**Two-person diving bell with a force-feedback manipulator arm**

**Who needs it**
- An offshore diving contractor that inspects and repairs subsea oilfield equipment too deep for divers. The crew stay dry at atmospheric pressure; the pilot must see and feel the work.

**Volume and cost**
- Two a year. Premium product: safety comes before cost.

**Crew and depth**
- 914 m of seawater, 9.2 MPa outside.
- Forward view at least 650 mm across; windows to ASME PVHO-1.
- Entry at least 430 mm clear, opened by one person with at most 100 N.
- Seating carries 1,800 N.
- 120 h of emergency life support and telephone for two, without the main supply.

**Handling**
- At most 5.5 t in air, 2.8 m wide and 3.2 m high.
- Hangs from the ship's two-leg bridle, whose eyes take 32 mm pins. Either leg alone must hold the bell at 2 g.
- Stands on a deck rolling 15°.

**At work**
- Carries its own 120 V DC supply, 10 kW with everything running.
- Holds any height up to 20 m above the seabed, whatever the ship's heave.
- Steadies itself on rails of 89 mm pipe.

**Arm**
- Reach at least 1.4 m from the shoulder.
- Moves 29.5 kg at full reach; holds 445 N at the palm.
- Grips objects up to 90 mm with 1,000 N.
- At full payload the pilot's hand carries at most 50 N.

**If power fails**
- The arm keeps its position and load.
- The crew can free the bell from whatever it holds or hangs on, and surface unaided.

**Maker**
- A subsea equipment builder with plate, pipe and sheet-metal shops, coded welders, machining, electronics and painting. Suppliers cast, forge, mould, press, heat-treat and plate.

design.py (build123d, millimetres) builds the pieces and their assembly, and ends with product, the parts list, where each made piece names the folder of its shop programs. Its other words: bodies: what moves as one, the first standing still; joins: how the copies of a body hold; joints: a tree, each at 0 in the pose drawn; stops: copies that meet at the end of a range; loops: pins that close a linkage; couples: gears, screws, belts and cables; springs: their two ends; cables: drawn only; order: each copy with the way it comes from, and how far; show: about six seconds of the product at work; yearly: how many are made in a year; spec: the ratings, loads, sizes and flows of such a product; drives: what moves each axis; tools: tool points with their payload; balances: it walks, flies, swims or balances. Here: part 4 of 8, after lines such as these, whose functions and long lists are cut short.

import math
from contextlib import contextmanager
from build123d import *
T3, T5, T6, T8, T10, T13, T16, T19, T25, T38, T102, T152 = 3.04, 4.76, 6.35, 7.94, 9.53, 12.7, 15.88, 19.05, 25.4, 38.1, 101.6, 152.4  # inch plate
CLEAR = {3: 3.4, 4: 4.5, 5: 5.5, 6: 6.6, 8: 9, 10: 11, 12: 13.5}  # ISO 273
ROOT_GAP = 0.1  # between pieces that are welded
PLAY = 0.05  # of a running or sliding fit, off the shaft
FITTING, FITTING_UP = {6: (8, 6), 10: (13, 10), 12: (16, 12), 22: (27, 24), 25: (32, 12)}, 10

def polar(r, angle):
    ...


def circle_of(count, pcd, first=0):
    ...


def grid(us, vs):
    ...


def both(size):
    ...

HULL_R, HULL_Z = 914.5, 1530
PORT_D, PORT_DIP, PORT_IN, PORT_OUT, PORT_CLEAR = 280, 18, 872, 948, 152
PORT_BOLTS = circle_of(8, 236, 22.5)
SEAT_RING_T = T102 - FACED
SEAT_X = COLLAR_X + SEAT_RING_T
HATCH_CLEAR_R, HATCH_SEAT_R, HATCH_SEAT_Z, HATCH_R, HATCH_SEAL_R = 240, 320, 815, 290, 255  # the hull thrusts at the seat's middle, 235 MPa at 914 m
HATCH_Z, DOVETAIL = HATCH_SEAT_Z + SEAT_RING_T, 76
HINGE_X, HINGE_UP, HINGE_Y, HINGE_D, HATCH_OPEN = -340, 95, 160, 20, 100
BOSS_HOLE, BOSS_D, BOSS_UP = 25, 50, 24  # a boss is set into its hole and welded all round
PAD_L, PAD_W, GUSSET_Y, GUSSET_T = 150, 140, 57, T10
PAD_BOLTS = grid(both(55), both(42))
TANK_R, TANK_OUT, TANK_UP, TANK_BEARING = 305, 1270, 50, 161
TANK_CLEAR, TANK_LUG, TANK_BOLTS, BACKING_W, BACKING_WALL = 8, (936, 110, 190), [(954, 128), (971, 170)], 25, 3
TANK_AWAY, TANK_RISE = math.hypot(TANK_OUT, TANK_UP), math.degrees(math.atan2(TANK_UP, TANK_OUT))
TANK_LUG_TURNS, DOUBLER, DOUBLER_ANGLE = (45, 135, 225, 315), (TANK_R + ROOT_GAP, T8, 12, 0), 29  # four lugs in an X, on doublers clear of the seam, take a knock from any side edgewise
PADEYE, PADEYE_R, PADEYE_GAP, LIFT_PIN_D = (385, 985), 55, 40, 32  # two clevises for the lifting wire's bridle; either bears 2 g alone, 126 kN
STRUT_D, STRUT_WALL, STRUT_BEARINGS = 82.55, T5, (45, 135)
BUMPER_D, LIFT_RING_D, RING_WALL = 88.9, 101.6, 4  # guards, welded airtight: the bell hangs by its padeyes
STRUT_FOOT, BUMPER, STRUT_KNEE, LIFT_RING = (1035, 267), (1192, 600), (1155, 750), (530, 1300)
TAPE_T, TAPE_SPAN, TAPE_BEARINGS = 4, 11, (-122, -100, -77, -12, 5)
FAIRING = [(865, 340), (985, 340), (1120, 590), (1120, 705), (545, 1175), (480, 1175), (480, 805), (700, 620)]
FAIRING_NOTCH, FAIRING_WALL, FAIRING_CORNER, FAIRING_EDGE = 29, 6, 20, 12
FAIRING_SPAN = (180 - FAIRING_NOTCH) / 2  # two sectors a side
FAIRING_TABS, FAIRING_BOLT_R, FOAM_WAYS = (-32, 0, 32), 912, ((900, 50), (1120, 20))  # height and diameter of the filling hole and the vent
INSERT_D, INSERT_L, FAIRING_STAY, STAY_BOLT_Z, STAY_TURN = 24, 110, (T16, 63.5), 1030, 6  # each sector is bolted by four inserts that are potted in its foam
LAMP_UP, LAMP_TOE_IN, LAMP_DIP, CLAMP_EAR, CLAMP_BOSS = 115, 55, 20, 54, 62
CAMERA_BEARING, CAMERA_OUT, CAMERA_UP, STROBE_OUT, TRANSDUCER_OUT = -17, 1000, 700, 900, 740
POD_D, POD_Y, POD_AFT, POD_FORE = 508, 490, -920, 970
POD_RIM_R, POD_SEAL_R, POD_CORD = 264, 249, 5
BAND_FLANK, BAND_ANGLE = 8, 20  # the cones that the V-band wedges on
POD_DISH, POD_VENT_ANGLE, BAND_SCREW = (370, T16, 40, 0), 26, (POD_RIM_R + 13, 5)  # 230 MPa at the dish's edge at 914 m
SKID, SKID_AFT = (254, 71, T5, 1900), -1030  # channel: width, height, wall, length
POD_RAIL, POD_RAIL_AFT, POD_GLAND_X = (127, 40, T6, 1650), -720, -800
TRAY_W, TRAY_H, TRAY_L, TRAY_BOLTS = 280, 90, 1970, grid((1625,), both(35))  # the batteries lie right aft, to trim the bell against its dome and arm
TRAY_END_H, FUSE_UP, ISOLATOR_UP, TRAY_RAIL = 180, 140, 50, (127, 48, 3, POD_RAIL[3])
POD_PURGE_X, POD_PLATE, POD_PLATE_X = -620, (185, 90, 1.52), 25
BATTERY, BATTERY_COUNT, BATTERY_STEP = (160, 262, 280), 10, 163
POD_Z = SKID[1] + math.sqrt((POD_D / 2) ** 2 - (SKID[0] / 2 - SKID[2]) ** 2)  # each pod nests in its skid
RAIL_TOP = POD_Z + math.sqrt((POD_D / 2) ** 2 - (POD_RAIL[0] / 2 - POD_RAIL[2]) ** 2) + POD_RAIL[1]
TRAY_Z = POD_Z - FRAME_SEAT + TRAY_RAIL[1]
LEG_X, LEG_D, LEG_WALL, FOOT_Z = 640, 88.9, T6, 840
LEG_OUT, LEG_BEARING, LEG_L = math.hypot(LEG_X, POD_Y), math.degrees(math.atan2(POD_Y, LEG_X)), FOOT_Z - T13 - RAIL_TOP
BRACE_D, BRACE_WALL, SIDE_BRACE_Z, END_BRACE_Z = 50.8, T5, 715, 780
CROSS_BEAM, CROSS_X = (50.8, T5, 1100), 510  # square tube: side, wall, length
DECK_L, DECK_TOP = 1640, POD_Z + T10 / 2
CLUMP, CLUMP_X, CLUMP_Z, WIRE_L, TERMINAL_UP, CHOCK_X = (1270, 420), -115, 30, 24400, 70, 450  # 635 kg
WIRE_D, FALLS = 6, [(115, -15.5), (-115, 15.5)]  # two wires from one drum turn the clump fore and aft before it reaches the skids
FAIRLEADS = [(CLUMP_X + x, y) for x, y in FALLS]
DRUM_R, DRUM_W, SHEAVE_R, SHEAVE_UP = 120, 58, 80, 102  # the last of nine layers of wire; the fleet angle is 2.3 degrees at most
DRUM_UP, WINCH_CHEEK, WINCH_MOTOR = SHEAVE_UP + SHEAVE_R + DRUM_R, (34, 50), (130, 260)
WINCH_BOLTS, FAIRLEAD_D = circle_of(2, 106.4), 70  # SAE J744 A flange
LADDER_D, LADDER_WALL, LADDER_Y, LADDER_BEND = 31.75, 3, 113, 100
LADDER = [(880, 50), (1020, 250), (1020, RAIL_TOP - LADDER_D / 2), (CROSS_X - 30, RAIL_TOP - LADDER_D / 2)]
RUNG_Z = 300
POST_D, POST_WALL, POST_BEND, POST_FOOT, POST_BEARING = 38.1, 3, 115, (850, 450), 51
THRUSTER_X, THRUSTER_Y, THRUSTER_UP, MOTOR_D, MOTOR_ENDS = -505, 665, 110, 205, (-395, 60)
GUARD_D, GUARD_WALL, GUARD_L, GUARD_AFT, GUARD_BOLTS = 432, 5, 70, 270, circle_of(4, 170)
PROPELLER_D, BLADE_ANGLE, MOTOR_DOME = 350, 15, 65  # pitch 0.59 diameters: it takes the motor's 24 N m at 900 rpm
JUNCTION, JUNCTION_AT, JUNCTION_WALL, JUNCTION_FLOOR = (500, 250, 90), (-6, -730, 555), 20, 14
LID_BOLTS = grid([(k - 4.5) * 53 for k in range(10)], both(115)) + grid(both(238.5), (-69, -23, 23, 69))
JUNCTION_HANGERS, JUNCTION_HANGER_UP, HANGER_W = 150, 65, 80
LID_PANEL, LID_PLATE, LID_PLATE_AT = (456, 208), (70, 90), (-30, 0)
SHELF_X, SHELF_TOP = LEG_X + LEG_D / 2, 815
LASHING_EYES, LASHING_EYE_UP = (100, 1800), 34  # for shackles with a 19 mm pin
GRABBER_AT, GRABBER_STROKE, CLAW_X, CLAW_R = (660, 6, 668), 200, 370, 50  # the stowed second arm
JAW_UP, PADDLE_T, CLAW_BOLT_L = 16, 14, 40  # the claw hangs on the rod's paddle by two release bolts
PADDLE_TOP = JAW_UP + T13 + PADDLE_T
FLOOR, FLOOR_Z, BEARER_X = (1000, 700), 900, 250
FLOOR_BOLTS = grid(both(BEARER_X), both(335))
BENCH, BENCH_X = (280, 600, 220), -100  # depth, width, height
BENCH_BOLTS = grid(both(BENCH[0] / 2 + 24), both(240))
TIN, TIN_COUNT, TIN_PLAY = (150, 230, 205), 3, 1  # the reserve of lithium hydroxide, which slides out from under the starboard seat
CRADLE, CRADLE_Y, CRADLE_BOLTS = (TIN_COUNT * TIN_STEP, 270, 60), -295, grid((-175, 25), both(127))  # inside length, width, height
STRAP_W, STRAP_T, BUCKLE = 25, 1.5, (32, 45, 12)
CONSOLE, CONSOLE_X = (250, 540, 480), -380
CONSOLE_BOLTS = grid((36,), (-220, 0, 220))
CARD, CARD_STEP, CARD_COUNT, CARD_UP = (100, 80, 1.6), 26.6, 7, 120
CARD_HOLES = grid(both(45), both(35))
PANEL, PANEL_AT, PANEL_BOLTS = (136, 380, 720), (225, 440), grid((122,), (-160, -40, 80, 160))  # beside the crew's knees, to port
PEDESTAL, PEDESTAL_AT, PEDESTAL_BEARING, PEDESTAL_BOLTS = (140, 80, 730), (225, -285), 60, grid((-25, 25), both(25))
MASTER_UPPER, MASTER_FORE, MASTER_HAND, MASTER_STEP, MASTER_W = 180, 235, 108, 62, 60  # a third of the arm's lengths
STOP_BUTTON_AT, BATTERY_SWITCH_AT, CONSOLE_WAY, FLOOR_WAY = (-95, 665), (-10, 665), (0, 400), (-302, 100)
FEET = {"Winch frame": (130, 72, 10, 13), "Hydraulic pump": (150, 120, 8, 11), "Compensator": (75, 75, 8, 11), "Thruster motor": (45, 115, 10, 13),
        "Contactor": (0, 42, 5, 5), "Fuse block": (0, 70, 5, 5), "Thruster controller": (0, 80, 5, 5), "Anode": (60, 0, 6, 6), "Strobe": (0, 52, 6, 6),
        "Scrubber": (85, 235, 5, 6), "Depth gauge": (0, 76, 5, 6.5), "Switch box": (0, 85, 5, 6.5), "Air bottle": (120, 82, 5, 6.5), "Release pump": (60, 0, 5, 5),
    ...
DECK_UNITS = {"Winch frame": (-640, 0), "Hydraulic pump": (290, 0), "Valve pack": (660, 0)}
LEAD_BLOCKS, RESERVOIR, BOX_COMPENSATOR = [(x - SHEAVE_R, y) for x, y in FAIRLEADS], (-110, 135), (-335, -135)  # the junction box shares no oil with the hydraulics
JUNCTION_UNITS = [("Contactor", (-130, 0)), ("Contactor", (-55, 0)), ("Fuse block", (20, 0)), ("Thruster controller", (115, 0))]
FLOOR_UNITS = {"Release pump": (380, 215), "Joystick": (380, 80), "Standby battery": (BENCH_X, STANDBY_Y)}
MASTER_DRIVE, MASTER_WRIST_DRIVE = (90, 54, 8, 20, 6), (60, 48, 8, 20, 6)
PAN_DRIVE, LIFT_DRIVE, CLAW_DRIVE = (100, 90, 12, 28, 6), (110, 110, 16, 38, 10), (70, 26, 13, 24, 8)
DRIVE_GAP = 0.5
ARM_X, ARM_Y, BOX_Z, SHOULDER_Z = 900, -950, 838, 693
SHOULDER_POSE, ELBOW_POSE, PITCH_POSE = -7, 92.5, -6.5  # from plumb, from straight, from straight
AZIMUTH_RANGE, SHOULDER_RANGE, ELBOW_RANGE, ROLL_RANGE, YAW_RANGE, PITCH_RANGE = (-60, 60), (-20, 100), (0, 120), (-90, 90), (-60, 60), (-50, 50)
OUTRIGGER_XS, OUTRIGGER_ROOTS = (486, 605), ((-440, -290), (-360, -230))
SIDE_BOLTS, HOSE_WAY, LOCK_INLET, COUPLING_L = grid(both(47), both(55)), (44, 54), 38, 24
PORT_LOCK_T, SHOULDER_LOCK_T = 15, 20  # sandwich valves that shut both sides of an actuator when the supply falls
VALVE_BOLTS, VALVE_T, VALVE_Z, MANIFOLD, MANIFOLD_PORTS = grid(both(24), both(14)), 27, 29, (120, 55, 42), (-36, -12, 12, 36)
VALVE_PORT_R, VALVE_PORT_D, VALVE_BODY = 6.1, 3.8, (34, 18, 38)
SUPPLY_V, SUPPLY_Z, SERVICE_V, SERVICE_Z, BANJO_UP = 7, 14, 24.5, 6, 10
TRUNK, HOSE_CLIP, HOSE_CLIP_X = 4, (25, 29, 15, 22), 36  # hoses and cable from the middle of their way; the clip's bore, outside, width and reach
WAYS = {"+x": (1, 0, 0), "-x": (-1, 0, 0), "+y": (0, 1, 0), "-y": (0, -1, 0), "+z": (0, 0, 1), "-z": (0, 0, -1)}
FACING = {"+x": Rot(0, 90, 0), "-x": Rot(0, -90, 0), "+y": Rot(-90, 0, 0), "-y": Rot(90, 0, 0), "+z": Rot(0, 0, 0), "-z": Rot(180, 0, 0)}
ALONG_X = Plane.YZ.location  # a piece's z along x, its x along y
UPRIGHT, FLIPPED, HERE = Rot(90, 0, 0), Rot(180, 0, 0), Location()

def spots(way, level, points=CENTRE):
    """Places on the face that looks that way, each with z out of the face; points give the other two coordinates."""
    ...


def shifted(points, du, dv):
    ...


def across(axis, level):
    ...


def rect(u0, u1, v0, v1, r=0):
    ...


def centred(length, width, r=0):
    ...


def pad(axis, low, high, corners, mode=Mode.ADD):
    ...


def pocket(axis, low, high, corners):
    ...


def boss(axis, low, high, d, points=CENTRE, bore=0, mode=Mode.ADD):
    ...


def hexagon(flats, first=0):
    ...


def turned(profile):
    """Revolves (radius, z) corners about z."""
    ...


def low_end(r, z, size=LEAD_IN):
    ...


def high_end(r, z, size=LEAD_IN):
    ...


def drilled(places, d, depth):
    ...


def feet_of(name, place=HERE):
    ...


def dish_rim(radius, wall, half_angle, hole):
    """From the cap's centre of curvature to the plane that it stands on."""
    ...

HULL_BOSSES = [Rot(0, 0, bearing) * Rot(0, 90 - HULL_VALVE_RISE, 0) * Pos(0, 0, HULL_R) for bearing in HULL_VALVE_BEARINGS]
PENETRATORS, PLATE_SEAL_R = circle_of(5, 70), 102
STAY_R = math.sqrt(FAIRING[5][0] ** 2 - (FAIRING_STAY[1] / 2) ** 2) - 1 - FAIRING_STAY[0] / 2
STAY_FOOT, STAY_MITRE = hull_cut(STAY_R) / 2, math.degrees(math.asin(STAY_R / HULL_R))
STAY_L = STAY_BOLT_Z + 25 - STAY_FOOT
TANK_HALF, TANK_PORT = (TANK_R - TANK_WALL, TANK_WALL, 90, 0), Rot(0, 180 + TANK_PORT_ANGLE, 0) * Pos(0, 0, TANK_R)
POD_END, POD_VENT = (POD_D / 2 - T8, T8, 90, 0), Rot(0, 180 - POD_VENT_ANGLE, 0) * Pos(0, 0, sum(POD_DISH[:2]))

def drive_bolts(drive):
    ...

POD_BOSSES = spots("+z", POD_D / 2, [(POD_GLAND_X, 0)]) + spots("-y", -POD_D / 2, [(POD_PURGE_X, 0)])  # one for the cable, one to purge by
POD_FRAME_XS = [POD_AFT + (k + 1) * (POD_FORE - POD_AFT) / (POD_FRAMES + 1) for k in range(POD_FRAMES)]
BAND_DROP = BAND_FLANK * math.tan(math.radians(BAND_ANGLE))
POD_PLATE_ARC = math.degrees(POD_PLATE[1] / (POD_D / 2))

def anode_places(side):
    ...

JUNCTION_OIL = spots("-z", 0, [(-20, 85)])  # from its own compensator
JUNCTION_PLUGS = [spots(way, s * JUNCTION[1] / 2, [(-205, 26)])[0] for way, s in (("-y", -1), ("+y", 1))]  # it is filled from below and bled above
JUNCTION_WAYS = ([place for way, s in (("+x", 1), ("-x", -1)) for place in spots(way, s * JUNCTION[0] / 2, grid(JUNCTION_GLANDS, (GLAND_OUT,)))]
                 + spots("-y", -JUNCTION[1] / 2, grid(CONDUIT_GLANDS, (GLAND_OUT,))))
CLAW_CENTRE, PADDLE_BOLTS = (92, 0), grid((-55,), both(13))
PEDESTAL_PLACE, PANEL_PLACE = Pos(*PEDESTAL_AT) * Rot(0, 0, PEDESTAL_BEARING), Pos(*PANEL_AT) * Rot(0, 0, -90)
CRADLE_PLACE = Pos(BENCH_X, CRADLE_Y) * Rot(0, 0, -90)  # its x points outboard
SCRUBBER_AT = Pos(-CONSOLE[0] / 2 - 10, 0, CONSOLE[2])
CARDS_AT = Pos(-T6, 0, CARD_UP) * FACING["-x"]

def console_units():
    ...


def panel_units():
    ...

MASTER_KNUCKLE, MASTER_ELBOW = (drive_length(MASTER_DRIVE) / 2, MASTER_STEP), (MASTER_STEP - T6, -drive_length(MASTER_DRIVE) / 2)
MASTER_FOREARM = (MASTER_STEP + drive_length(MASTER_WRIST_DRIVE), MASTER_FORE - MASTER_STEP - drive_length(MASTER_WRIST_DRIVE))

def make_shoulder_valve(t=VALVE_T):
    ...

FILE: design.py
def make_port_lock():
    with BuildPart() as lock:
        pad("z", 0, PORT_LOCK_T, centred(VALVE_BODY[0], 36, 2))
        drilled(feet_of("Servo valve", Pos(0, 0, PORT_LOCK_T)), CLEAR[4], PORT_LOCK_T)
        drilled(spots("+z", PORT_LOCK_T, circle_of(4, 2 * VALVE_PORT_R)), VALVE_PORT_D, PORT_LOCK_T)
    return lock.part


AZIMUTH_PORT_X = 38

AZIMUTH_MOUTHS = spots("+z", VALVE_T, grid(both(AZIMUTH_PORT_X), (0,))) + spots("-y", -26, grid(both(AZIMUTH_PORT_X), (VALVE_T / 2,)))


def make_azimuth_valve():
    body = make_shoulder_valve()
    with BuildPart() as valve:
        add(body)
        drilled(AZIMUTH_MOUTHS, 6, 8)
    return valve.part


def make_banjo_tee():
    with BuildPart() as tee:
        boss("z", -FITTING[6][1], 0, 6)
        pad("z", 0, BANJO_UP + 6, centred(9, 12, 2))
        drilled(spots("+y", 6, [(0, BANJO_UP)]), 5.2, 12)
        drilled(spots("-z", -FITTING[6][1]), 3, FITTING[6][1] + BANJO_UP)
    return tee.part


def make_hose_clip():
    bore, d, width, reach = HOSE_CLIP
    with BuildPart() as clip:
        pad("z", 0, 1.6, rect(*both(width / 2), -7, reach + 3))
        boss("x", *both(width / 2), d - 0.2, [(reach, d / 2)], bore)
        drilled(spots("+z", 1.6), CLEAR[5], 1.6)
    return clip.part


def make_transducer():
    with BuildPart() as sensor:
        turned([(0, -11), (6, -11), (6, 0), (17, 0), *high_end(17, 34, 3), (0, 34)])
        pad("z", 0, 10, hexagon(36))
    return sensor.part


def make_release_bolt():
    with BuildPart() as bolt:
        turned([(0, -66), *low_end(10, -66, 2), (10, 0), (25, 0), *high_end(25, 60, 3), (0, 60)])
    return bolt.part


def make_claw_release_bolt():
    with BuildPart() as bolt:
        turned([(0, -PADDLE_T - T13), *low_end(5, -PADDLE_T - T13, 1), (5, 0), (12, 0), *high_end(12, CLAW_BOLT_L, 2), (0, CLAW_BOLT_L)])
        pocket("z", CLAW_BOLT_L - 6, CLAW_BOLT_L, hexagon(8))
    return bolt.part


def make_standoff():
    with BuildPart() as post:
        pad("z", 0, CARD_STEP - CARD[2], hexagon(5.5))
        boss("z", -6, 0, 3)
        drilled(spots("+z", CARD_STEP - CARD[2]), 3, 9)
    return post.part


def make_wire_terminal():
    with BuildPart() as stud:
        turned([(0, -30), (6, -30), (6, TERMINAL_UP - 6), (4, TERMINAL_UP), (0, TERMINAL_UP)])
        pad("z", 0, 12, hexagon(19))
    return stud.part


def make_pod_band():
    """One half of a V-band. It bears on its flanks only, so its screws wedge the cap onto its seal."""
    r, lip, back, front, drop = POD_RIM_R + 1, POD_RIM_R - BAND_FLANK, -T10 - PLAY, T19 + PLAY, BAND_DROP * (1 + 1 / BAND_FLANK)
    with BuildPart() as band:
        turned([(lip, back), (lip, back - 3), (r + 4, back - 3), (r + 4, front + 3), (lip, front + 3), (lip, front), (r, front - drop), (r, back + drop)])
        split(bisect_by=across("y", 1), keep=Keep.BOTTOM)
        for s, d in ((1, CLEAR[8]), (-1, 8)):
            pad("y", 1, 13, rect(s * (r + 2), s * (r + 20), back - 3, front + 3))
            drilled(spots("+y", 13, [(s * BAND_SCREW[0], BAND_SCREW[1])]), d, 12)
    return band.part


def make_battery():
    with BuildPart() as battery:
        pad("z", 0, BATTERY[2], centred(*BATTERY[:2], 6))
        boss("z", BATTERY[2], BATTERY[2] + 18, 18, grid(both(50), (0,)))
    return battery.part


def make_chafing_tape():
    with BuildPart() as tape:
        with BuildSketch(Plane.XZ):
            with Locations((LIFT_RING[0], 0)):
                Circle(LIFT_RING_D / 2 + TAPE_T)
                Circle(LIFT_RING_D / 2, mode=Mode.SUBTRACT)
        revolve(axis=Axis.Z, revolution_arc=TAPE_SPAN)
    return tape.part


LAMP_HEAD = Pos(135, 0, -5) * Rot(0, 90 + LAMP_DIP, 0)


def make_lamp():
    with BuildPart() as head:
        turned([(0, -105), (16, -105), (16, -80), (36, -72), (42, -20), (58, 5), (58, 25), (67, 25), (67, 55), (50, 55), (44, 74, 20), (0, 82)])
        drilled(spots("+z", 55, circle_of(8, 160, 22.5)), 40, 30)  # the bezel's scallops
    with BuildPart() as lamp:
        boss("x", -11, 0, 10)
        boss("x", 0, 60, 26)
        add(LAMP_HEAD * head.part)
        boss("z", -14, 30, 36, [(62, 0)])
    return lamp.part


def make_compass_globe():
    with BuildPart() as globe:
        boss("z", -40, 0, POST_D - 2 * POST_WALL - 0.2)
        boss("z", 0, 25, 56)
        with Locations((0, 0, 120)):
            Sphere(105)
            with Locations(*[Pos(x, 0, 0) * FACING["+x"] for x in both(20)]):  # its two straps
                Cylinder(106, 6)
            Sphere(96, mode=Mode.SUBTRACT)
        drilled(spots("-z", -40), 16, 70)
    return globe.part


def make_compass_card():
    with BuildPart() as card:
        boss("z", -40, 90, 16)
        with Locations((0, 0, 120)):
            Sphere(42)
    return card.part


def foot_plate(name):
    du, dv, m, t = FEET[name]
    pad("z", 0, t, centred(2 * (du + 1.25 * m) if du else 40, 2 * (dv + 1.25 * m) if dv else 40, 2))
    drilled(feet_of(name, Pos(0, 0, t)), CLEAR[m], t)
    return t


def make_boxed_unit(name, length, width, height):
    with BuildPart() as unit:
        foot_plate(name)
        pad("z", 0, height, centred(length, width, min(length, width) / 8))
    return unit.part


LOCK_MOUTH = spots("-x", -25, [(0, LOCK_INLET)])


def make_lock_valve():
    body = make_boxed_unit("Lock valve", 50, 60, 55)
    with BuildPart() as valve:
        add(body)
        drilled(LOCK_MOUTH, 12, 15)
    return valve.part


def make_round_unit(name, *steps):
    """A unit on feet, with an upright round body: (diameter, top) of each step."""
    with BuildPart() as unit:
        foot_plate(name)
        for d, top in steps:
            boss("z", 0, top, d)
        fillet(unit.edges().group_by(Axis.Z)[-1], min(steps[-1]) / 4)
    return unit.part


def make_lying_unit(name, up, *steps):
    """A unit on feet, with a round body along x: (diameter, from, to) of each step."""
    with BuildPart() as unit:
        foot_plate(name)
        for d, low, high in steps:
            boss("x", low, high, d, [(0, up)])
    return unit.part


def make_scrubber():
    with BuildPart() as scrubber:
        boss("z", foot_plate("Scrubber"), 200, 180, grid((0,), both(140)))
        boss("x", -40, 60, 96, [(0, 50)])
    return scrubber.part


def make_absorbent_tin():
    length, width, height = TIN
    with BuildPart() as tin:
        pad("z", 0, height, centred(length, width, 15))
        fillet(tin.edges().group_by(Axis.Z)[0], 6)
        pocket("z", height - 3, height, centred(length - 12, width - 12, 9))  # its tear-off lid
    return tin.part


def make_tin_strap():
    """As it lies round the outer tin and the cradle."""
    top = T3 + TIN[2]

    def loop(out):
        side = [(CRADLE[1] / 2 + out, -out), (CRADLE[1] / 2 + out, T3), (TIN[1] / 2 + out, top + out)]
        return side + [(-y, z) for y, z in side[::-1]]

    with BuildPart() as strap:
        pad("x", *both(STRAP_W / 2), loop(STRAP_T))
        pocket("x", *both(STRAP_W / 2), loop(0))
        pad("z", top, top + BUCKLE[2], centred(*BUCKLE[:2], 4))
    return strap.part


def make_control_box(name, width, knob, knobs):
    with BuildPart() as box:
        foot_plate(name)
        pad("z", 0, 60, centred(120, width, 5))
        boss("z", 60, 72, knob, knobs)
    return box.part


def make_stop_button():
    with BuildPart() as button:
        turned([(0, -40), (11, -40), (11, 0), (15, 0), (15, 16), (20, 16), *high_end(20, 30, 4), (0, 30)])
    return button.part


def make_battery_switch():
    with BuildPart() as switch:
        turned([(0, -40), (11, -40), (11, 0), (15, 0), *high_end(15, 12, 2), (0, 12)])
        pad("z", 12, 30, centred(34, 8, 3))
    return switch.part


def make_winch_frame():
    inner, outer = WINCH_CHEEK
    with BuildPart() as frame:
        foot_plate("Winch frame")
        for low, high in ((-outer, -inner), (inner, outer)):
            pad("y", low, high, [(-115, 0), (115, 0), (68, DRUM_UP + 55, 30), (-68, DRUM_UP + 55, 30)])
        pocket("y", -outer, outer, [(-75, 35, 15), (75, 35, 15), (50, DRUM_UP - 65, 15), (-50, DRUM_UP - 65, 15)])
        drilled(spots("-y", -outer, [(0, DRUM_UP)]), 40 + PLAY, 2 * outer)
        drilled(spots("-y", -outer, shifted(WINCH_BOLTS, 0, DRUM_UP)), 12, outer - inner)
    return frame.part


def make_winch_drum():
    """Drawn with eight layers of its wires on it."""
    inner, outer = WINCH_CHEEK
    half = [(DRUM_R + 20, 2), (DRUM_R - WIRE_D / 2, 2), (DRUM_R - WIRE_D / 2, DRUM_W / 2), (DRUM_R + 20, DRUM_W / 2), (DRUM_R + 20, inner - 0.1), (20, inner - 0.1), (20, outer - 1), (0, outer - 1)]
    with BuildPart() as drum:
        turned([(r, -z) for r, z in half[::-1]] + half)
        pocket("z", 0, outer, hexagon(27 + PLAY))
    return drum.part


def make_winch_motor():
    face, r, end = WINCH_CHEEK[1], WINCH_MOTOR[0] / 2, WINCH_CHEEK[1] + WINCH_MOTOR[1]
    with BuildPart() as motor:
        turned([(16 + PLAY, face), (r, face), (r, face + 14), (42, face + 14), (42, face + 75), (0, face + 75), (0, face + 50 + PLAY), (25 + PLAY, face + 50 + PLAY),
                (25 + PLAY, face + 20 - PLAY), (16 + PLAY, face + 20 - PLAY)])
        pad("z", face + 75, end, centred(92, 2 * r, 20))
        drilled(spots("+z", face + 14, WINCH_BOLTS), CLEAR[12], 14)
    return motor.part


def make_winch_shaft():
    face = WINCH_CHEEK[1]
    with BuildPart() as shaft:
        turned([(0, face - 1), (16, face - 1), (16, face + 20), (25, face + 20), (25, face + 50), (0, face + 50)])
        pad("z", 2, face - 1, hexagon(27))
    return shaft.part


def make_lead_block():
    """Two cheeks for the sheave, the cutter's cylinder, and a bell mouth through the deck."""
    r = FAIRLEAD_D / 2
    with BuildPart() as mouth:
        turned([(5, 14), (5, -40, 28), (r, -40), (r, 14)])
    with BuildPart() as block:
        foot_plate("Lead block")
        for low in (-22, 12):
            pad("y", low, low + 10, [(-90, 0), (112, 0), (112, 45), (30, SHEAVE_UP + 30, 20), (-30, SHEAVE_UP + 30, 20)])
        pad("z", 0, 40, rect(SHEAVE_R - 12, 112, -12, 12))
        boss("y", 22, 95, 30, [(SHEAVE_R - 8, 29)])
        drilled(spots("+y", 22, [(0, SHEAVE_UP)]), 25 + PLAY, 44)
        drilled(spots("+z", 40, [(SHEAVE_R, 0)]), 10, 40)
        add(Pos(SHEAVE_R, 0, 0) * mouth.part)
    return block.part


def make_lead_sheave():
    half = [(SHEAVE_R - WIRE_D / 2, 2.5), (SHEAVE_R + 6, 8), (SHEAVE_R + 6, 11.9), (12.5, 11.9), (12.5, 22), (0, 22)]
    with BuildPart() as sheave:
        turned([(r, -z) for r, z in half[::-1]] + half)
    return sheave.part


MOTOR_TAIL = Pos(MOTOR_ENDS[0], 0, THRUSTER_UP) * FACING["-x"]
TAIL_L, HUB_L = GUARD_AFT - 28, 60


def make_thruster_motor():
    length = MOTOR_ENDS[1] - MOTOR_ENDS[0]
    with BuildPart() as case:
        turned([(0, -length), (MOTOR_D / 2, -length), (MOTOR_D / 2, 0), (60, 0), (32, TAIL_L), (15 + PLAY, TAIL_L), (15 + PLAY, TAIL_L - 60), (0, TAIL_L - 60)])
        drilled(spots("+z", 0, GUARD_BOLTS), 8, 20)
    with BuildPart() as motor:
        foot_plate("Thruster motor")
        add(MOTOR_TAIL * case.part)
    return motor.part


def make_thruster_cap():
    with BuildPart() as cap:
        turned([(0, 0), (MOTOR_D / 2, 0), (MOTOR_D / 2, MOTOR_DOME, MOTOR_DOME - 2), (14, MOTOR_DOME), (14, MOTOR_DOME + 12), (0, MOTOR_DOME + 12)])
    return cap.part


def make_thruster_shaft():
    with BuildPart() as shaft:
        boss("z", TAIL_L - 60, TAIL_L + 6, 30)
        pad("z", TAIL_L + 6, TAIL_L + 46, hexagon(22))
        drilled(spots("+z", TAIL_L + 46), 10, 25)
    return shaft.part


def make_propeller():
    with BuildPart() as propeller:
        turned([(0, 0), (32, 0), (32, 40), (18, HUB_L), (0, HUB_L)])
        for k in range(3):
            with BuildSketch(Rot(0, 0, 120 * k) * Pos(PROPELLER_D / 2 - 76, 0, 28) * Rot(BLADE_ANGLE, 0, 0)):
                Ellipse(76, 50)
            extrude(amount=2.5, both=True)
        pocket("z", 0, 41, hexagon(22 + PLAY))
        drilled(spots("+z", HUB_L), CLEAR[10], HUB_L)
    return propeller.part


def make_drive_case(drive):
    d, length, _, _, m = drive
    with BuildPart() as case:
        boss("z", 0, length, d)
        drilled(spots("+z", length), d * 0.35 + PLAY, length / 2)
        drilled(spots("-z", 0, drive_bolts(drive)), m, 2.5 * m)
    return case.part


def make_drive_flange(drive):
    d, length, t, _, m = drive
    with BuildPart() as flange:
        boss("z", length / 2, length + DRIVE_GAP, d * 0.35)
        boss("z", length + DRIVE_GAP, length + DRIVE_GAP + t, d - 6)
        drilled(spots("+z", length + DRIVE_GAP + t, drive_bolts(drive)), m, t)
    return flange.part


def drive_foot(drive, reach, t):
    """The lug by which a bought unit sits on a drive's flange."""
    r = drive[0] / 2 - 3
    pad("z", 0, t, rect(-r / 2, reach, -r, r, r / 3))
    drilled(spots("+z", t, drive_bolts(drive)), CLEAR[drive[4]], t)


def make_sonar():
    with BuildPart() as sonar:
        drive_foot(LIFT_DRIVE, 140, 10)
        pad("z", 10, 40, rect(65, 135, -45, 45))
        boss("y", -190, 270, 170, [(100, 113)])
    return sonar.part


def make_camera():
    with BuildPart() as camera:
        drive_foot(PAN_DRIVE, 60, 6)
        pad("z", 6, 50, rect(18, 58, -15, 15))
        boss("x", 14, 110, 84, [(0, 75)])
        boss("x", 110, 135, 64, [(0, 75)])
    return camera.part


def make_master_grip():
    with BuildPart() as grip:
        drive_foot(MASTER_WRIST_DRIVE, MASTER_HAND + 18, T6)
        boss("z", -85, 0, 30, [(MASTER_HAND, 0)])
    return grip.part


def make_boom_cylinder():
    with BuildPart() as cylinder:
        drive_foot(LIFT_DRIVE, 60, 10)
        pad("x", -40, 270, rect(-28, 28, 0, 56, 8))
        pocket("x", 0, 270, rect(-12 - PLAY, 12 + PLAY, 16 - PLAY, 40 + PLAY))
        pocket("x", 0, 20 + GRABBER_STROKE, rect(-20 - PLAY, 20 + PLAY, 8 - PLAY, 48 + PLAY, 8))
    return cylinder.part


def make_boom_rod():
    with BuildPart() as rod:
        pad("x", 0, 20, rect(-20, 20, 8, 48, 8))
        pad("x", 20, 295, rect(-12, 12, 16, 40))
        pad("z", PADDLE_TOP - PADDLE_T, PADDLE_TOP, rect(272, CLAW_X - 42, -25, 25, 4))
        drilled(spots("+z", PADDLE_TOP, shifted(PADDLE_BOLTS, CLAW_X, 0)), 10.2, PADDLE_T)
    return rod.part


# ================================================================ where each copy sits, in the order of assembly
PLACES, BODIES, JOINS, JOINTS, COUPLES, LOOPS, STOPS, DRIVES, CABLES = {}, {"frame": []}, [], [], [], [], [], [], []
ORDER = []
BENCHES = [ORDER]
FORWARD = (1700, 0, 0)
OUT_OF_CABIN = [(0, 0, HULL_Z - FLOOR_Z - 30), FORWARD]  # through the dome's opening


def xyz(vector):
    return [round(v, 5) for v in vector]


def heading(place, way):
    return xyz((place * Pos(WAYS.get(way, way))).position - place.position)


class Link:
    """A frame on one rigid body."""

    def __init__(self, body, frame=HERE):
        self.body, self.frame = body, frame

    def at(self, place):
        return Link(self.body, self.frame * place)

    def point(self, *p):
        return xyz((self.frame * Pos(*p)).position)

    def put(self, piece, place=HERE, way="+z", travel=150, path=None, **joins):
        """Adds a copy that comes from its own direction way; without a way it comes with the copy before."""
        PLACES.setdefault(piece, []).append(self.frame * place)
        name = f"{piece}-{len(PLACES[piece])}"
        BODIES.setdefault(self.body, []).append(name)
        for kind, others in joins.items():
            JOINS.extend([name, other, kind] for other in ([others] if isinstance(others, str) else others))
        if way is None:
            BENCHES[-1][-1]["put"].append(name)
        elif way in ("poured", "wound"):
            BENCHES[-1].append({"put": [name], "in_place": way})
        else:
            BENCHES[-1].append({"put": [name], **self.approach(place, way, travel, path)})
        return name

    def approach(self, place, way, travel, path):
        return {"path": [heading(self.frame, move) for move in path]} if path else {"from": heading(self.frame * place, way), "travel": travel}

    def screws(self, m, length, places, then=()):
        """Those that point the same way go in at one step. then: the rest of their way out, in the product's frame."""
        last = None
        for place in places:
            out = heading(self.frame * place, (0, 0, length + 15))
            Link(self.body).put(f"Screw M{m}x{length}", self.frame * place, None if out == last else "+z", length + 15, then and [tuple(out), *then])
            last = out

    def fittings(self, m, d, places):
        """For a hose, tube or cable of that diameter."""
        self.each(f"{'Penetrator' if m > 20 else 'Stud fitting'} M{m} for {d}", places, FITTING[m][1] + 3)

    def each(self, piece, places, travel=30, **joins):
        """Fittings, plugs or pins. Those that point the same way go in at one step."""
        last = None
        for place in places:
            out = heading(place, "+z")
            self.put(piece, place, None if out == last else "+z", travel, **joins)
            last = out

    def mount(self, piece, place, length, then=(), **how):
        """A bought unit on its feet, with its screws."""
        name = self.put(piece, place, **how)
        self.screws(FEET[piece][2], length, feet_of(piece, place * Pos(0, 0, FEET[piece][3])), then)
        return name

    def joint(self, name, place=HERE, axis="+z", span=None, pose=0, kind="hinge", **more):
        """A new body that moves on this one."""
        frame = self.frame * place
        JOINTS.append({"name": name, "type": kind, "on": self.body, "moves": name + " link", "at": xyz(frame.position), "axis": heading(frame, axis),
                       **({"range": [end - pose for end in span]} if span else {}), **more})
        return Link(name + " link", frame)

    @contextmanager
    def group(self, name, way="+z", travel=300, path=None):
        """What is put inside is built aside, and then comes in as one."""
        BENCHES.append([])
        yield
        steps = BENCHES.pop()
        BENCHES[-1] += [{"group": name, "steps": steps}, {"put": ["@" + name], **self.approach(HERE, way, travel, path)}]


def drive(joint, fixed, moving, rated, peak, speed, **more):
    DRIVES.append({"joint": joint, "by": [fixed, moving], "rated": rated, "peak": peak, "speed": speed, **more})


def bought_drive(base, piece, sizes, joint, span, ratings, plate, length, turn=0):
    """A rotary drive screwed to a plate from behind; gives the frame on its flange."""
    moving = base.joint(joint, Rot(0, 0, turn), span=span)
    drive(joint, base.put(piece + " case", travel=80), moving.put(piece + " flange", way=None), *ratings)
    base.screws(sizes[4], length, spots("-z", -plate, drive_bolts(sizes)))
    return moving.at(Pos(0, 0, sizes[1] + DRIVE_GAP + sizes[2]))


def rolling_bearing(piece, outer, housing, inner, shaft, place, way="+z"):
    outer.put(piece + " outer ring", place, way, press=housing)
    Link(inner.body, outer.frame).put(piece + " inner ring", place, None, press=shaft)


def gusset_pair(link, piece, plating):
    return [link.put(piece, Pos(0, y, 0) * UPRIGHT, "+x", weld=gore) for y, gore in zip((-GUSSET_Y, GUSSET_Y + GUSSET_T), plating)]


def glaze_port(port):
    port.put("Port window")
    port.put("Port seal", Pos(0, 0, -1.6))
    port.put("Port retainer")
    port.screws(8, 25, spots("+z", T13, PORT_BOLTS))


def plate_port(name, port, cables):
    """The ways that carry no cable are plugged."""
    ways = spots("+z", T25, PENETRATORS)
    port.put("Plate seal", Pos(0, 0, 0.4 * POD_CORD))
    with port.group(name + " penetrators", travel=150):
        port.put("Penetrator plate")
        port.fittings(22, 12, ways[:cables])
        port.each("Blanking plug", ways[cables:])
    port.screws(8, 40, spots("+z", T25, PORT_BOLTS))


ground = Link("frame")
hull = ground.at(Pos(0, 0, HULL_Z))
SIDES = {"starboard": -1, "port": 1}
LEG_BEARINGS = (-LEG_BEARING, LEG_BEARING - 180, LEG_BEARING, 180 - LEG_BEARING)

# ---------------------------------------------------------------- base weldment
POD_TURNS = {-1: HERE, 1: Rot(-30, 0, 0)}  # the port shell's purge boss clears the deck
shells, rails, legs = [], [], []
deck = ground.put("Deck", Pos(0, 0, DECK_TOP - T10))
for x in both(CHOCK_X):
    ground.put("Clump chock", Pos(CLUMP_X + x - T13 / 2, 0, 0) * ALONG_X, "-y", weld=deck)
for s in SIDES.values():
    pod = ground.at(Pos(0, s * POD_Y, POD_Z))
    shells.append(pod.put("Pod shell", POD_TURNS[s], path=[(0, 150 * s, 0)], weld=deck))
    skid = ground.put("Skid", Pos(SKID_AFT, s * POD_Y, 0), "-z", weld=shells[-1])
    for x in LASHING_EYES:
        ground.put("Lashing eye", Pos(SKID_AFT + x, s * (POD_Y + SKID[0] / 2), LASHING_EYE_UP) * Rot(0, 0, 90 * s), "+x", weld=skid)
    frames = [pod.put("Pod frame", Pos(x - T16 / 2, 0, 0) * ALONG_X, travel=POD_FORE - x + 50, weld=shells[-1]) for x in POD_FRAME_XS]
    ground.put("Tray rail", Pos(POD_RAIL_AFT, s * POD_Y, TRAY_Z) * FLIPPED, "+x", 1800, weld=frames)
    for place in POD_BOSSES:
        pod.put("Pod boss", POD_TURNS[s] * place, travel=30, weld=shells[-1])
    pod.put("Pod end", Pos(POD_AFT - ROOT_GAP, 0, 0) * FACING["+x"], "-z", weld=shells[-1])
    pod.put("Pod flange", Pos(POD_FORE - T10, 0, 0) * FACING["+x"], weld=shells[-1])
    rails.append(ground.put("Pod rail", Pos(POD_RAIL_AFT, s * POD_Y, RAIL_TOP) * FLIPPED, "-z", weld=shells[-1]))
    ground.put("Thruster bed", Pos(THRUSTER_X, s * THRUSTER_Y, RAIL_TOP) * Rot(0, 0, 90 + 90 * s), weld=rails[-1])
hangers = [Pos(JUNCTION_AT[0] + x, JUNCTION_AT[1], RAIL_TOP) * Rot(0, 0, -90) for x in both(JUNCTION_HANGERS)]
for place in hangers:
    ground.put("Junction hanger", place, weld=rails[0])
beam = ground.put("Cross beam", Pos(CROSS_X, 0, RAIL_TOP + CROSS_BEAM[0] / 2) * Rot(0, 0, 90), weld=rails)
ground.put("Grabber bracket", Pos(GRABBER_AT) * UPRIGHT, "+y", weld=beam)
guard = ground.put("Bow guard", Pos(0, -LADDER_Y, 0) * UPRIGHT, "+x", 600, weld=beam)
rung = ground.put("Rung", Pos(LADDER[1][0], 0, RUNG_Z) * Rot(0, 0, 90), path=[(0, 20, 0), (200, 0, 0)], weld=guard)
ground.put("Bow guard", Pos(0, LADDER_Y, 0) * UPRIGHT, path=[(0, 20, 0), (600, 0, 0)], weld=[beam, rung])
post_foot = Pos(*POST_FOOT, RAIL_TOP + POST_D / 2) * Rot(0, 0, POST_BEARING)
post = ground.put("Compass post", post_foot * UPRIGHT, "+y", weld=rails[1])
with ground.group("legs"):
    for s in SIDES.values():
        with ground.group(f"leg pair {len(legs) // 2 + 1}", (0, s, 0)):
            tie = ground.put("Side brace", Pos(0, s * POD_Y, SIDE_BRACE_Z))
            legs += [ground.put("Leg", Pos(x, s * POD_Y, RAIL_TOP) * FACING["-x"], (0, 0, -x / LEG_X), weld=[tie, rails[s > 0]]) for x in (LEG_X, -LEG_X)]
        if s < 0:
            ties = [ground.put("End brace", Pos(x, 0, END_BRACE_Z) * Rot(0, 0, 90), "+x", weld=leg) for x, leg in zip((LEG_X, -LEG_X), legs)]
    JOINS += [[tie, leg, "weld"] for tie, leg in zip(ties, legs[2:])]
    for bearing, leg in zip(LEG_BEARINGS, legs):
        ground.put("Leg pad", Rot(0, 0, bearing) * Pos(LEG_OUT, 0, FOOT_Z - T13), weld=leg)
plate = ground.put("Shelf plate", Pos(SHELF_X, POD_Y, SHELF_TOP) * ALONG_X, travel=100, weld=legs[2])
ground.put("Sonar shelf", Pos(SHELF_X + T13, POD_Y, SHELF_TOP) * FLIPPED, "+x", weld=plate)

# ---------------------------------------------------------------- batteries, winch, pump, thrusters, junction box
TRAY_AFT = POD_RAIL_AFT + POD_RAIL[3] - TRAY_L
BATTERY_XS = [TRAY_AFT + 10 + (k + 0.5) * BATTERY_STEP for k in range(BATTERY_COUNT)]
TRAY_ENDS = (BATTERY_XS[0] - BATTERY_STEP / 2 - T6, BATTERY_XS[-1] + BATTERY_STEP / 2)
for side, s in SIDES.items():
    tray = ground.at(Pos(0, s * POD_Y, TRAY_Z))
    with tray.group(side + " batteries", "+x", 2000):
        pan = tray.put("Battery tray", Pos(TRAY_AFT + TRAY_L / 2, 0, 0) * Rot(0, 0, -90))
        for x in TRAY_ENDS:
            tray.put("Tray end", Pos(x, 0, T3) * ALONG_X, "+y", weld=pan)
        tray.mount("Battery fuse", Pos(TRAY_ENDS[1] + T6, 0, T3 + FUSE_UP) * ALONG_X, 12)
        tray.mount("Pod contactor", Pos(TRAY_ENDS[1] + T6, 0, T3 + ISOLATOR_UP) * ALONG_X, 12)
        for x in BATTERY_XS:
            tray.put("Battery", Pos(x, 0, T3), "+z" if x == BATTERY_XS[0] else None, rests=pan)
    tray.screws(6, 10, spots("+z", T3, shifted(TRAY_BOLTS, POD_RAIL_AFT, 0)))
    mouth = ground.at(Pos(POD_FORE, s * POD_Y, POD_Z) * FACING["+x"])
    with mouth.group(side + " pod cap"):
        rim = mouth.put("Pod cap rim")
        cap = mouth.at(Pos(0, 0, T19 - dish_rim(*POD_DISH)) * FLIPPED)
        cap.put("Pod cap dish", way="-z", weld=rim)
        cap.put("Vent plug", POD_VENT)  # taken out for charging
        mouth.put("Pod seal", Pos(0, 0, 0.4 * POD_CORD), "-z")
    halves = [mouth.at(Rot(0, 0, turn - 45 * s)) for turn in (0, 180)]
    for half in halves:
        half.put("Pod band", path=[(0, 75, 0), (0, 0, 500)], clamp=[rim, f"Pod flange-{1 + (s > 0)}"])
    for half in halves:
        half.screws(8, 25, spots("+y", 13, [BAND_SCREW]), then=[FORWARD])
    for place in anode_places(s):
        ground.mount("Anode", Pos(SKID_AFT, s * POD_Y, 0) * place, 12)

winch = ground.at(Pos(*DECK_UNITS["Winch frame"], DECK_TOP))
drum = winch.joint("winch", Pos(0, 0, DRUM_UP) * FACING["-y"])
with winch.group("winch", path=[(0, 0, 6), (-900, 0, 0)]):
    winch.put("Winch frame")
    drum.put("Winch drum", way=None)
    cheek = Link(winch.body, drum.frame)
    drive("winch", cheek.put("Winch motor"), drum.put("Winch shaft", way=None), 800, 900, 180, brake=True)  # 315 cm3 gives 877 N m at 17.5 MPa and 1053 at 21, before friction
    cheek.screws(12, 30, spots("+z", WINCH_CHEEK[1] + 14, WINCH_BOLTS))
winch.screws(10, 25, feet_of("Winch frame", Pos(0, 0, FEET["Winch frame"][3])))
lead_blocks = [ground.at(Pos(*at, DECK_TOP)) for at in LEAD_BLOCKS]
for lead_block, name in zip(lead_blocks, ("sheave", "aft sheave")):
    lead_block.put("Lead block", travel=700)
    lead_block.joint(name, Pos(0, 0, SHEAVE_UP) * FACING["-y"]).put("Lead sheave", way=None)
    lead_block.screws(10, 25, feet_of("Lead block", Pos(0, 0, FEET["Lead block"][3])))
for name, way_in in (("Valve pack", (-340, 0, 0)), ("Hydraulic pump", (-45, 0, 0))):
    ground.mount(name, Pos(*DECK_UNITS[name], DECK_TOP), 20, path=[(0, 0, 60), way_in, (0, 0, 700)])
for at in (RESERVOIR, BOX_COMPENSATOR):
    ground.mount("Compensator", Pos(*at, DECK_TOP), 20, travel=860)
clump = ground.joint("clump", Pos(*FAIRLEADS[0], DECK_TOP - T10), "-z", (0, WIRE_L), kind="cord")
clump = Link(clump.body, Pos(CLUMP_X, 0, CLUMP_Z))
with clump.group("clump", "-z", 300):  # the base is set down over it
    clump.put("Clump weight")
    clump.each("Wire terminal", spots("+z", T152, FALLS), 60)
COUPLES.append({"follows": "clump", "drive": "winch", "ratio": math.radians(DRUM_R), "drum": "Winch drum-1"})

for side, s in SIDES.items():
    motor = ground.at(Pos(THRUSTER_X, s * THRUSTER_Y, RAIL_TOP + T13))
    tail = motor.at(MOTOR_TAIL)
    shaft = tail.joint(side + " propeller", Pos(0, 0, TAIL_L)).at(Pos(0, 0, -TAIL_L))
    with motor.group(side + " thruster", (0, s, 0), 500):
        drive(side + " propeller", motor.put("Thruster motor"), shaft.put("Thruster shaft", way=None), 24, 40, 5400)
        motor.put("Thruster cap", Pos(MOTOR_ENDS[1], 0, THRUSTER_UP) * FACING["+x"], None)
        with tail.group(side + " guard", travel=400):
            flange = tail.put("Guard flange")
            stays = [tail.put("Guard stay", Rot(0, 0, 45 + 90 * k) * Pos(0, T10 / 2, 0) * UPRIGHT, "+y", weld=flange) for k in range(4)]
            tail.put("Guard ring", Pos(0, 0, GUARD_AFT - GUARD_L / 2) * FACING["-x"], "+x", weld=stays)
        tail.screws(8, 25, spots("+z", T10, GUARD_BOLTS))
        shaft.put("Propeller", Pos(0, 0, TAIL_L + 6))
        shaft.screws(10, 40, spots("+z", TAIL_L + 6 + HUB_L))
    motor.screws(10, 25, feet_of("Thruster motor", Pos(0, 0, FEET["Thruster motor"][3])))

junction = ground.at(Pos(JUNCTION_AT) * UPRIGHT)
junction.put("Junction box")
junction.fittings(25, 18, JUNCTION_WAYS)
junction.fittings(12, 10, JUNCTION_OIL)
junction.each("Vent plug", JUNCTION_PLUGS, 12)
pod_bosses = {s: [ground.at(Pos(0, s * POD_Y, POD_Z) * turn * place * Pos(0, 0, BOSS_UP)) for place in POD_BOSSES] for s, turn in POD_TURNS.items()}
for outlet, purge in pod_bosses.values():
    outlet.fittings(25, 18, [HERE])
    purge.put("Purge plug", travel=20)
ground.put("Pod plate", Pos(POD_PLATE_X, -POD_Y - PLAY, POD_Z) * Rot(0, 0, -90) * Rot(0, 90 - POD_PLATE_ARC / 2, 0), glue=shells[0])
ground.screws(6, 16, [place * spot for place in hangers for spot in spots("-x", -T10, grid(both(16), (JUNCTION_HANGER_UP,)))])
for name, at in JUNCTION_UNITS:
    junction.mount(name, Pos(*at, JUNCTION_FLOOR), 12)
junction.put("Junction gasket", Pos(0, 0, JUNCTION[2]))
cover = junction.at(Pos(0, 0, JUNCTION[2] + 1.7))
panel = cover.put("Lid panel", Pos(0, 0, T6), glue=cover.put("Junction lid"))
cover.put("Lid plate", Pos(*LID_PLATE_AT, T6 + T3), glue=panel)
cover.screws(6, 20, spots("+z", T6, LID_BOLTS))

# ---------------------------------------------------------------- second arm, stowed between the pods
lift = ground.at(Pos(GRABBER_AT) * FACING["+y"])
boom = bought_drive(lift, "Lift actuator", LIFT_DRIVE, "grabber lift", (-10, 60), (300, 450, 20), T13, 30)
rod = boom.joint("grabber reach", Pos(150, 0, 28), "+x", (0, GRABBER_STROKE), kind="slide")
rod = Link(rod.body, boom.frame)
with boom.group("grabber", travel=60):
    drive("grabber reach", boom.put("Boom cylinder"), rod.put("Boom rod", way=None), 4000, 6000, 60)
    jaw = rod.at(Pos(CLAW_X, 0, JAW_UP))
    jaw.put("Jaw pad", way="-z", glue=jaw.put("Fixed jaw", way="-z"))
    jaw.each("Claw release bolt", spots("+z", T13 + PADDLE_T, PADDLE_BOLTS), 40)
    claw = bought_drive(jaw.at(Pos(0, 0, T13)), "Claw actuator", CLAW_DRIVE, "claw", (-60, 0), (100, 150, 45), T13, 25)
    claw.put("Jaw pad", Pos(0, 0, T13) * FLIPPED, "-z", glue=claw.put("Moving jaw", Pos(0, 0, T13) * FLIPPED, "-z"))
    claw.screws(8, 25, spots("+z", T13, drive_bolts(CLAW_DRIVE)))
boom.screws(10, 25, spots("+z", 10, drive_bolts(LIFT_DRIVE)), then=[(0, 120, 0), FORWARD])

# ---------------------------------------------------------------- hull weldment
ports = [hull.at(Rot(0, 0, bearing) * Rot(0, 90 + PORT_DIP, 0) * Pos(0, 0, PORT_OUT)) for bearing in (90, 180, 270)] + [hull.at(FLIPPED * Pos(0, 0, PORT_OUT))]
FAIRING_BEARINGS = [FAIRING_NOTCH + (k + 0.5) * FAIRING_SPAN for k in range(4)]
dome = hull.at(Pos(SEAT_X, 0, 0) * ALONG_X)
hinge = hull.at(Pos(HINGE_X, 0, HATCH_Z + HINGE_UP))

shelf = hull.at(Rot(0, 0, CAMERA_BEARING) * Pos(0, 0, CAMERA_UP))
beacon = hull.at(Rot(0, 0, FAIRING_BEARINGS[-1] + STAY_TURN) * Pos(0, 0, STAY_FOOT + STAY_L))
tanks = {s: hull.at(Rot(0, 0, s * TANK_BEARING) * Pos(TANK_OUT, 0, TANK_UP)) for s in SIDES.values()}
box = ground.at(Pos(ARM_X, ARM_Y, BOX_Z))
valve_bosses = [hull.at(Rot(0, 0, 90) * place) for place in HULL_BOSSES]
tank_mounts = {s: [hull.at(Rot(0, 0, s * TANK_BEARING) * Rot(0, -TANK_RISE, 0) * Rot(turn, 0, 0)) for turn in TANK_LUG_TURNS] for s in SIDES.values()}


def gore_at(gores, bearing):
    return gores[round(bearing / 90) % 4]


with hull.group("hull", travel=500):
    crown, lower, upper = hull.put("Bottom crown", FLIPPED), [], []
    for k in range(4):
        lower.append(hull.put("Port gore" if k else "Lower dome gore", Rot(0, 0, 90 * k) * FLIPPED, "+x", weld=[crown, *lower[-1:], *lower[:k // 3]]))
    for x in both(BEARER_X):
        hull.put("Floor bearer", Pos(x - T13 / 2, 0, 0) * ALONG_X, "+y", 800, weld=lower[1::2])
    for k in range(4):
        upper.append(hull.put(("Upper dome gore", "Valve gore", "Plain gore", "Plain gore")[k], Rot(0, 0, 90 * k), "+x", weld=[lower[k], *upper[-1:], *upper[:k // 3]]))
    top = hull.put("Top crown", weld=upper)
    hatch_seat = hull.put("Hatch seat", Pos(0, 0, HATCH_SEAT_Z), weld=top)
    lugs = [hinge.put("Hinge lug", Pos(0, y, 0) * UPRIGHT, "+y", weld=hatch_seat) for y in (-HINGE_Y - 0.5, HINGE_Y + 0.5 + T19)]
    collar = dome.put("Dome collar", Pos(0, 0, -SEAT_RING_T), weld=[lower[0], upper[0]])
    dome.put("Collar flange", Pos(0, 0, -T19), weld=collar)
    for port, plating in zip(ports, [*lower[1:], crown]):
        port.put("Port insert", weld=plating)
    for way_in in valve_bosses:
        way_in.put("Hull boss", travel=30, weld=upper[1])
    for bearing in LEG_BEARINGS:
        foot = hull.at(Rot(0, 0, bearing))
        foot.put("Foot pad", Pos(LEG_OUT, 0, FOOT_Z - HULL_Z), "-z", weld=gusset_pair(foot, "Foot gusset", [gore_at(lower, bearing)] * 2))
    for bearing, a in grid(FAIRING_BEARINGS, FAIRING_TABS):
        hull.put("Fairing tab", Rot(0, 0, bearing + a) * Pos(0, 0, FAIRING[0][1] - T10), "+x", weld=gore_at(upper, bearing + a))
    for s in SIDES.values():
        for bearing in STRUT_BEARINGS:
            bracket = hull.at(Rot(0, 0, s * bearing))
            bracket.put("Strut bracket pad", Pos(STRUT_FOOT[0], 0, STRUT_FOOT[1] - 2 * T13), weld=gusset_pair(bracket, "Strut gusset", [gore_at(upper, s * bearing + d) for d in both(4)]))
        for k, mount in enumerate(tank_mounts[s]):
            mount.put("Tank saddle", Pos(0, 0, -T16), "+x", weld=(upper, lower)[k // 2][2])
        for y in (-PADEYE_GAP / 2, PADEYE_GAP / 2 + T16):
            hull.put("Padeye", Rot(0, 0, 90 * s) * Pos(0, y, 0) * UPRIGHT, "+y", weld=[top, hatch_seat])
    for bearing in FAIRING_BEARINGS:
        stay = hull.put("Fairing stay", Rot(0, 0, bearing + STAY_TURN) * UPRIGHT * Pos(STAY_R, STAY_FOOT) * Rot(0, 0, 90), "+x", weld=top)
    beacon.put("Beacon shelf", weld=stay)
    shelf.put("Camera shelf", way="+x", weld=upper[0])
    webs = [hull.put(name, Pos(x + T19, 0, 0) * Rot(0, 0, -90) * UPRIGHT, "+x", weld=lower[3]) for name, x in zip(("Aft outrigger", "Fore outrigger"), OUTRIGGER_XS)]
    box.put("Release plate", Pos(0, T38 / 2 + T25, 0) * UPRIGHT, weld=webs)
for bearing in LEG_BEARINGS:
    ground.at(Rot(0, 0, bearing)).screws(12, 25, spots("+z", FOOT_Z + T13, shifted(PAD_BOLTS, LEG_OUT, 0)), then=[(*polar(200, bearing), 0), (0, math.copysign(900, bearing), 0)])
for side, s in SIDES.items():  # each sphere is welded on its backing ring, radiographed, proof-tested and cleaned for oxygen before it is bolted on
    tank = tanks[s]
    with tank.group(side + " oxygen sphere", (TANK_OUT / TANK_AWAY, 0, TANK_UP / TANK_AWAY)):
        halves = [tank.put("Lower tank half")]
        tank.put("Tank boss", TANK_PORT, weld=halves)
        backing = tank.put("Backing ring", FACING["-x"], "+x", weld=halves)
        halves.append(tank.put("Upper tank half", FLIPPED, "-z", weld=[backing, halves[0]]))
        for k, mount in enumerate(tank_mounts[s]):
            doubler = mount.put("Tank doubler", Pos(TANK_AWAY, 0, 0) * Rot(0, 0, -DOUBLER_ANGLE) * FACING["+x"], "-z", 30, weld=halves[1 - k // 2])
            mount.put("Tank lug", way="-x", weld=doubler)
        tank.put("Oxygen valve", TANK_PORT * Pos(0, 0, BOSS_UP), travel=20)
    for mount in tank_mounts[s]:
        mount.screws(12, 30, spots("+z", T16, TANK_BOLTS))
lifting_pins = [hull.at(place * Rot(0, 0, 90)) for place in spots("-x", -PADEYE_GAP / 2 - T16, grid(both(PADEYE[0]), PADEYE[1:]))]
for pin in lifting_pins:
    pin.mount("Lifting pin", HERE, 25, travel=85)
for way_in in valve_bosses:
    way_in.fittings(25, 6, [Pos(0, 0, BOSS_UP)])
    ground.put("Hull valve", way_in.frame * Pos(0, 0, BOSS_UP - FITTING[25][1]) * Rot(0, 180, 0), path=[tuple(heading(way_in.frame, (0, 0, -HULL_R))), FORWARD])

# ---------------------------------------------------------------- cabin, fitted through the dome's opening
floor = ground.at(Pos(0, 0, FLOOR_Z))
floor.put("Cabin floor", Pos(0, 0, -T8), path=[(0, 0, HULL_Z - FLOOR_Z), FORWARD])
floor.screws(6, 16, spots("+z", 0, FLOOR_BOLTS), OUT_OF_CABIN)
console = floor.at(Pos(CONSOLE_X, 0, 0))
cards = console.at(CARDS_AT)
with console.group("console", path=[(0, 0, HULL_Z - FLOOR_Z - CONSOLE[2] / 2), FORWARD]):
    panel = console.put("Console")
    for k in range(CARD_COUNT):
        for p in CARD_HOLES:
            cards.put("Standoff", Pos(*p, k * CARD_STEP), "+z" if p == CARD_HOLES[0] else None)
        cards.put("Servo card", Pos(0, 0, (k + 1) * CARD_STEP - CARD[2]))
    cards.screws(3, 8, spots("+z", CARD_COUNT * CARD_STEP, CARD_HOLES))
    for name, place in console_units():
        console.mount(name, place, 12)
console.screws(6, 14, spots("+z", T6, CONSOLE_BOLTS), [(120, 0, 0), *OUT_OF_CABIN])
console.mount("Scrubber", SCRUBBER_AT, 12, path=[(0, 0, 50), FORWARD])
for name, at in FLOOR_UNITS.items():
    floor.mount(name, Pos(*at), 12, OUT_OF_CABIN, path=[(0, 0, 500), FORWARD])
reserve = floor.at(CRADLE_PLACE)
RESERVE_OUT = [(0, 0, 500), (CRADLE_Y, 0, 0), (0, FORWARD[0], 0)]
cradle = reserve.put("Tin cradle", path=RESERVE_OUT)
reserve.screws(5, 10, spots("+z", T3, CRADLE_BOLTS), OUT_OF_CABIN)
bench = floor.at(Pos(BENCH_X, 0, 0))
with bench.group("bench", path=[(0, 0, HULL_Z - FLOOR_Z - BENCH[2] / 2), FORWARD]):
    seat = bench.put("Bench")
    for y in both(BENCH[1] / 4):
        bench.put("Cushion", Pos(0, y, BENCH[2]), glue=seat)
bench.screws(6, 10, spots("+z", T3, BENCH_BOLTS), OUT_OF_CABIN)
instruments = floor.at(PANEL_PLACE)
with floor.group("instruments", path=[(0, 0, HULL_Z - FLOOR_Z - PANEL[2] / 2), (0, PANEL[0] / 2 - PANEL_AT[1], 0), FORWARD]):
    instruments.put("Instrument panel")
    for name, place in panel_units():
        instruments.mount(name, place, 16)
    for name, at in (("Stop button", STOP_BUTTON_AT), ("Battery switch", BATTERY_SWITCH_AT)):
        instruments.put(name, spots("+x", 0, [at])[0])
        instruments.put("Button nut", spots("-x", -T8, [at])[0])
instruments.screws(6, 16, spots("+z", T8, PANEL_BOLTS), OUT_OF_CABIN)

# The master hangs as the arm does: its links lie in one plane through the azimuth axis, and its three wrist axes meet in a point.
# Each axis: the arm's range and pose, the master's sense, the link's turn on its drive, the link, and the place of the next drive on it
IN_KNUCKLE = spots("-x", MASTER_KNUCKLE[0], [(0, MASTER_KNUCKLE[1])])[0]
MASTER_AXES = {"azimuth": (AZIMUTH_RANGE, 0, -1, PEDESTAL_BEARING + 90, "Master knuckle", IN_KNUCKLE),
               "shoulder": (SHOULDER_RANGE, SHOULDER_POSE, -1, 0, "Master upper arm", Pos(MASTER_UPPER, 0, 0) * FLIPPED),
               "elbow": (ELBOW_RANGE, ELBOW_POSE, 1, 0, "Master elbow", spots("+x", MASTER_STEP, [(0, MASTER_ELBOW[1])])[0]),
               "roll": (ROLL_RANGE, 0, 1, -90, "Master forearm", spots("-x", MASTER_FOREARM[0], [(0, MASTER_FOREARM[1])])[0]),
               "yaw": (YAW_RANGE, 0, 1, -90, "Master knuckle", IN_KNUCKLE),
               "pitch": (PITCH_RANGE, PITCH_POSE, -1, 90, "Master grip", HERE)}
MASTER_MOTORS = 3 * [("Master drive", MASTER_DRIVE, (24, 48, 75))] + 3 * [("Master wrist drive", MASTER_WRIST_DRIVE, (8, 24, 120))]  # the controller returns an eighteenth of the arm's force
pedestal = floor.at(PEDESTAL_PLACE)
masters = [pedestal.at(Pos(0, 0, PEDESTAL[2] - T13) * FLIPPED)]
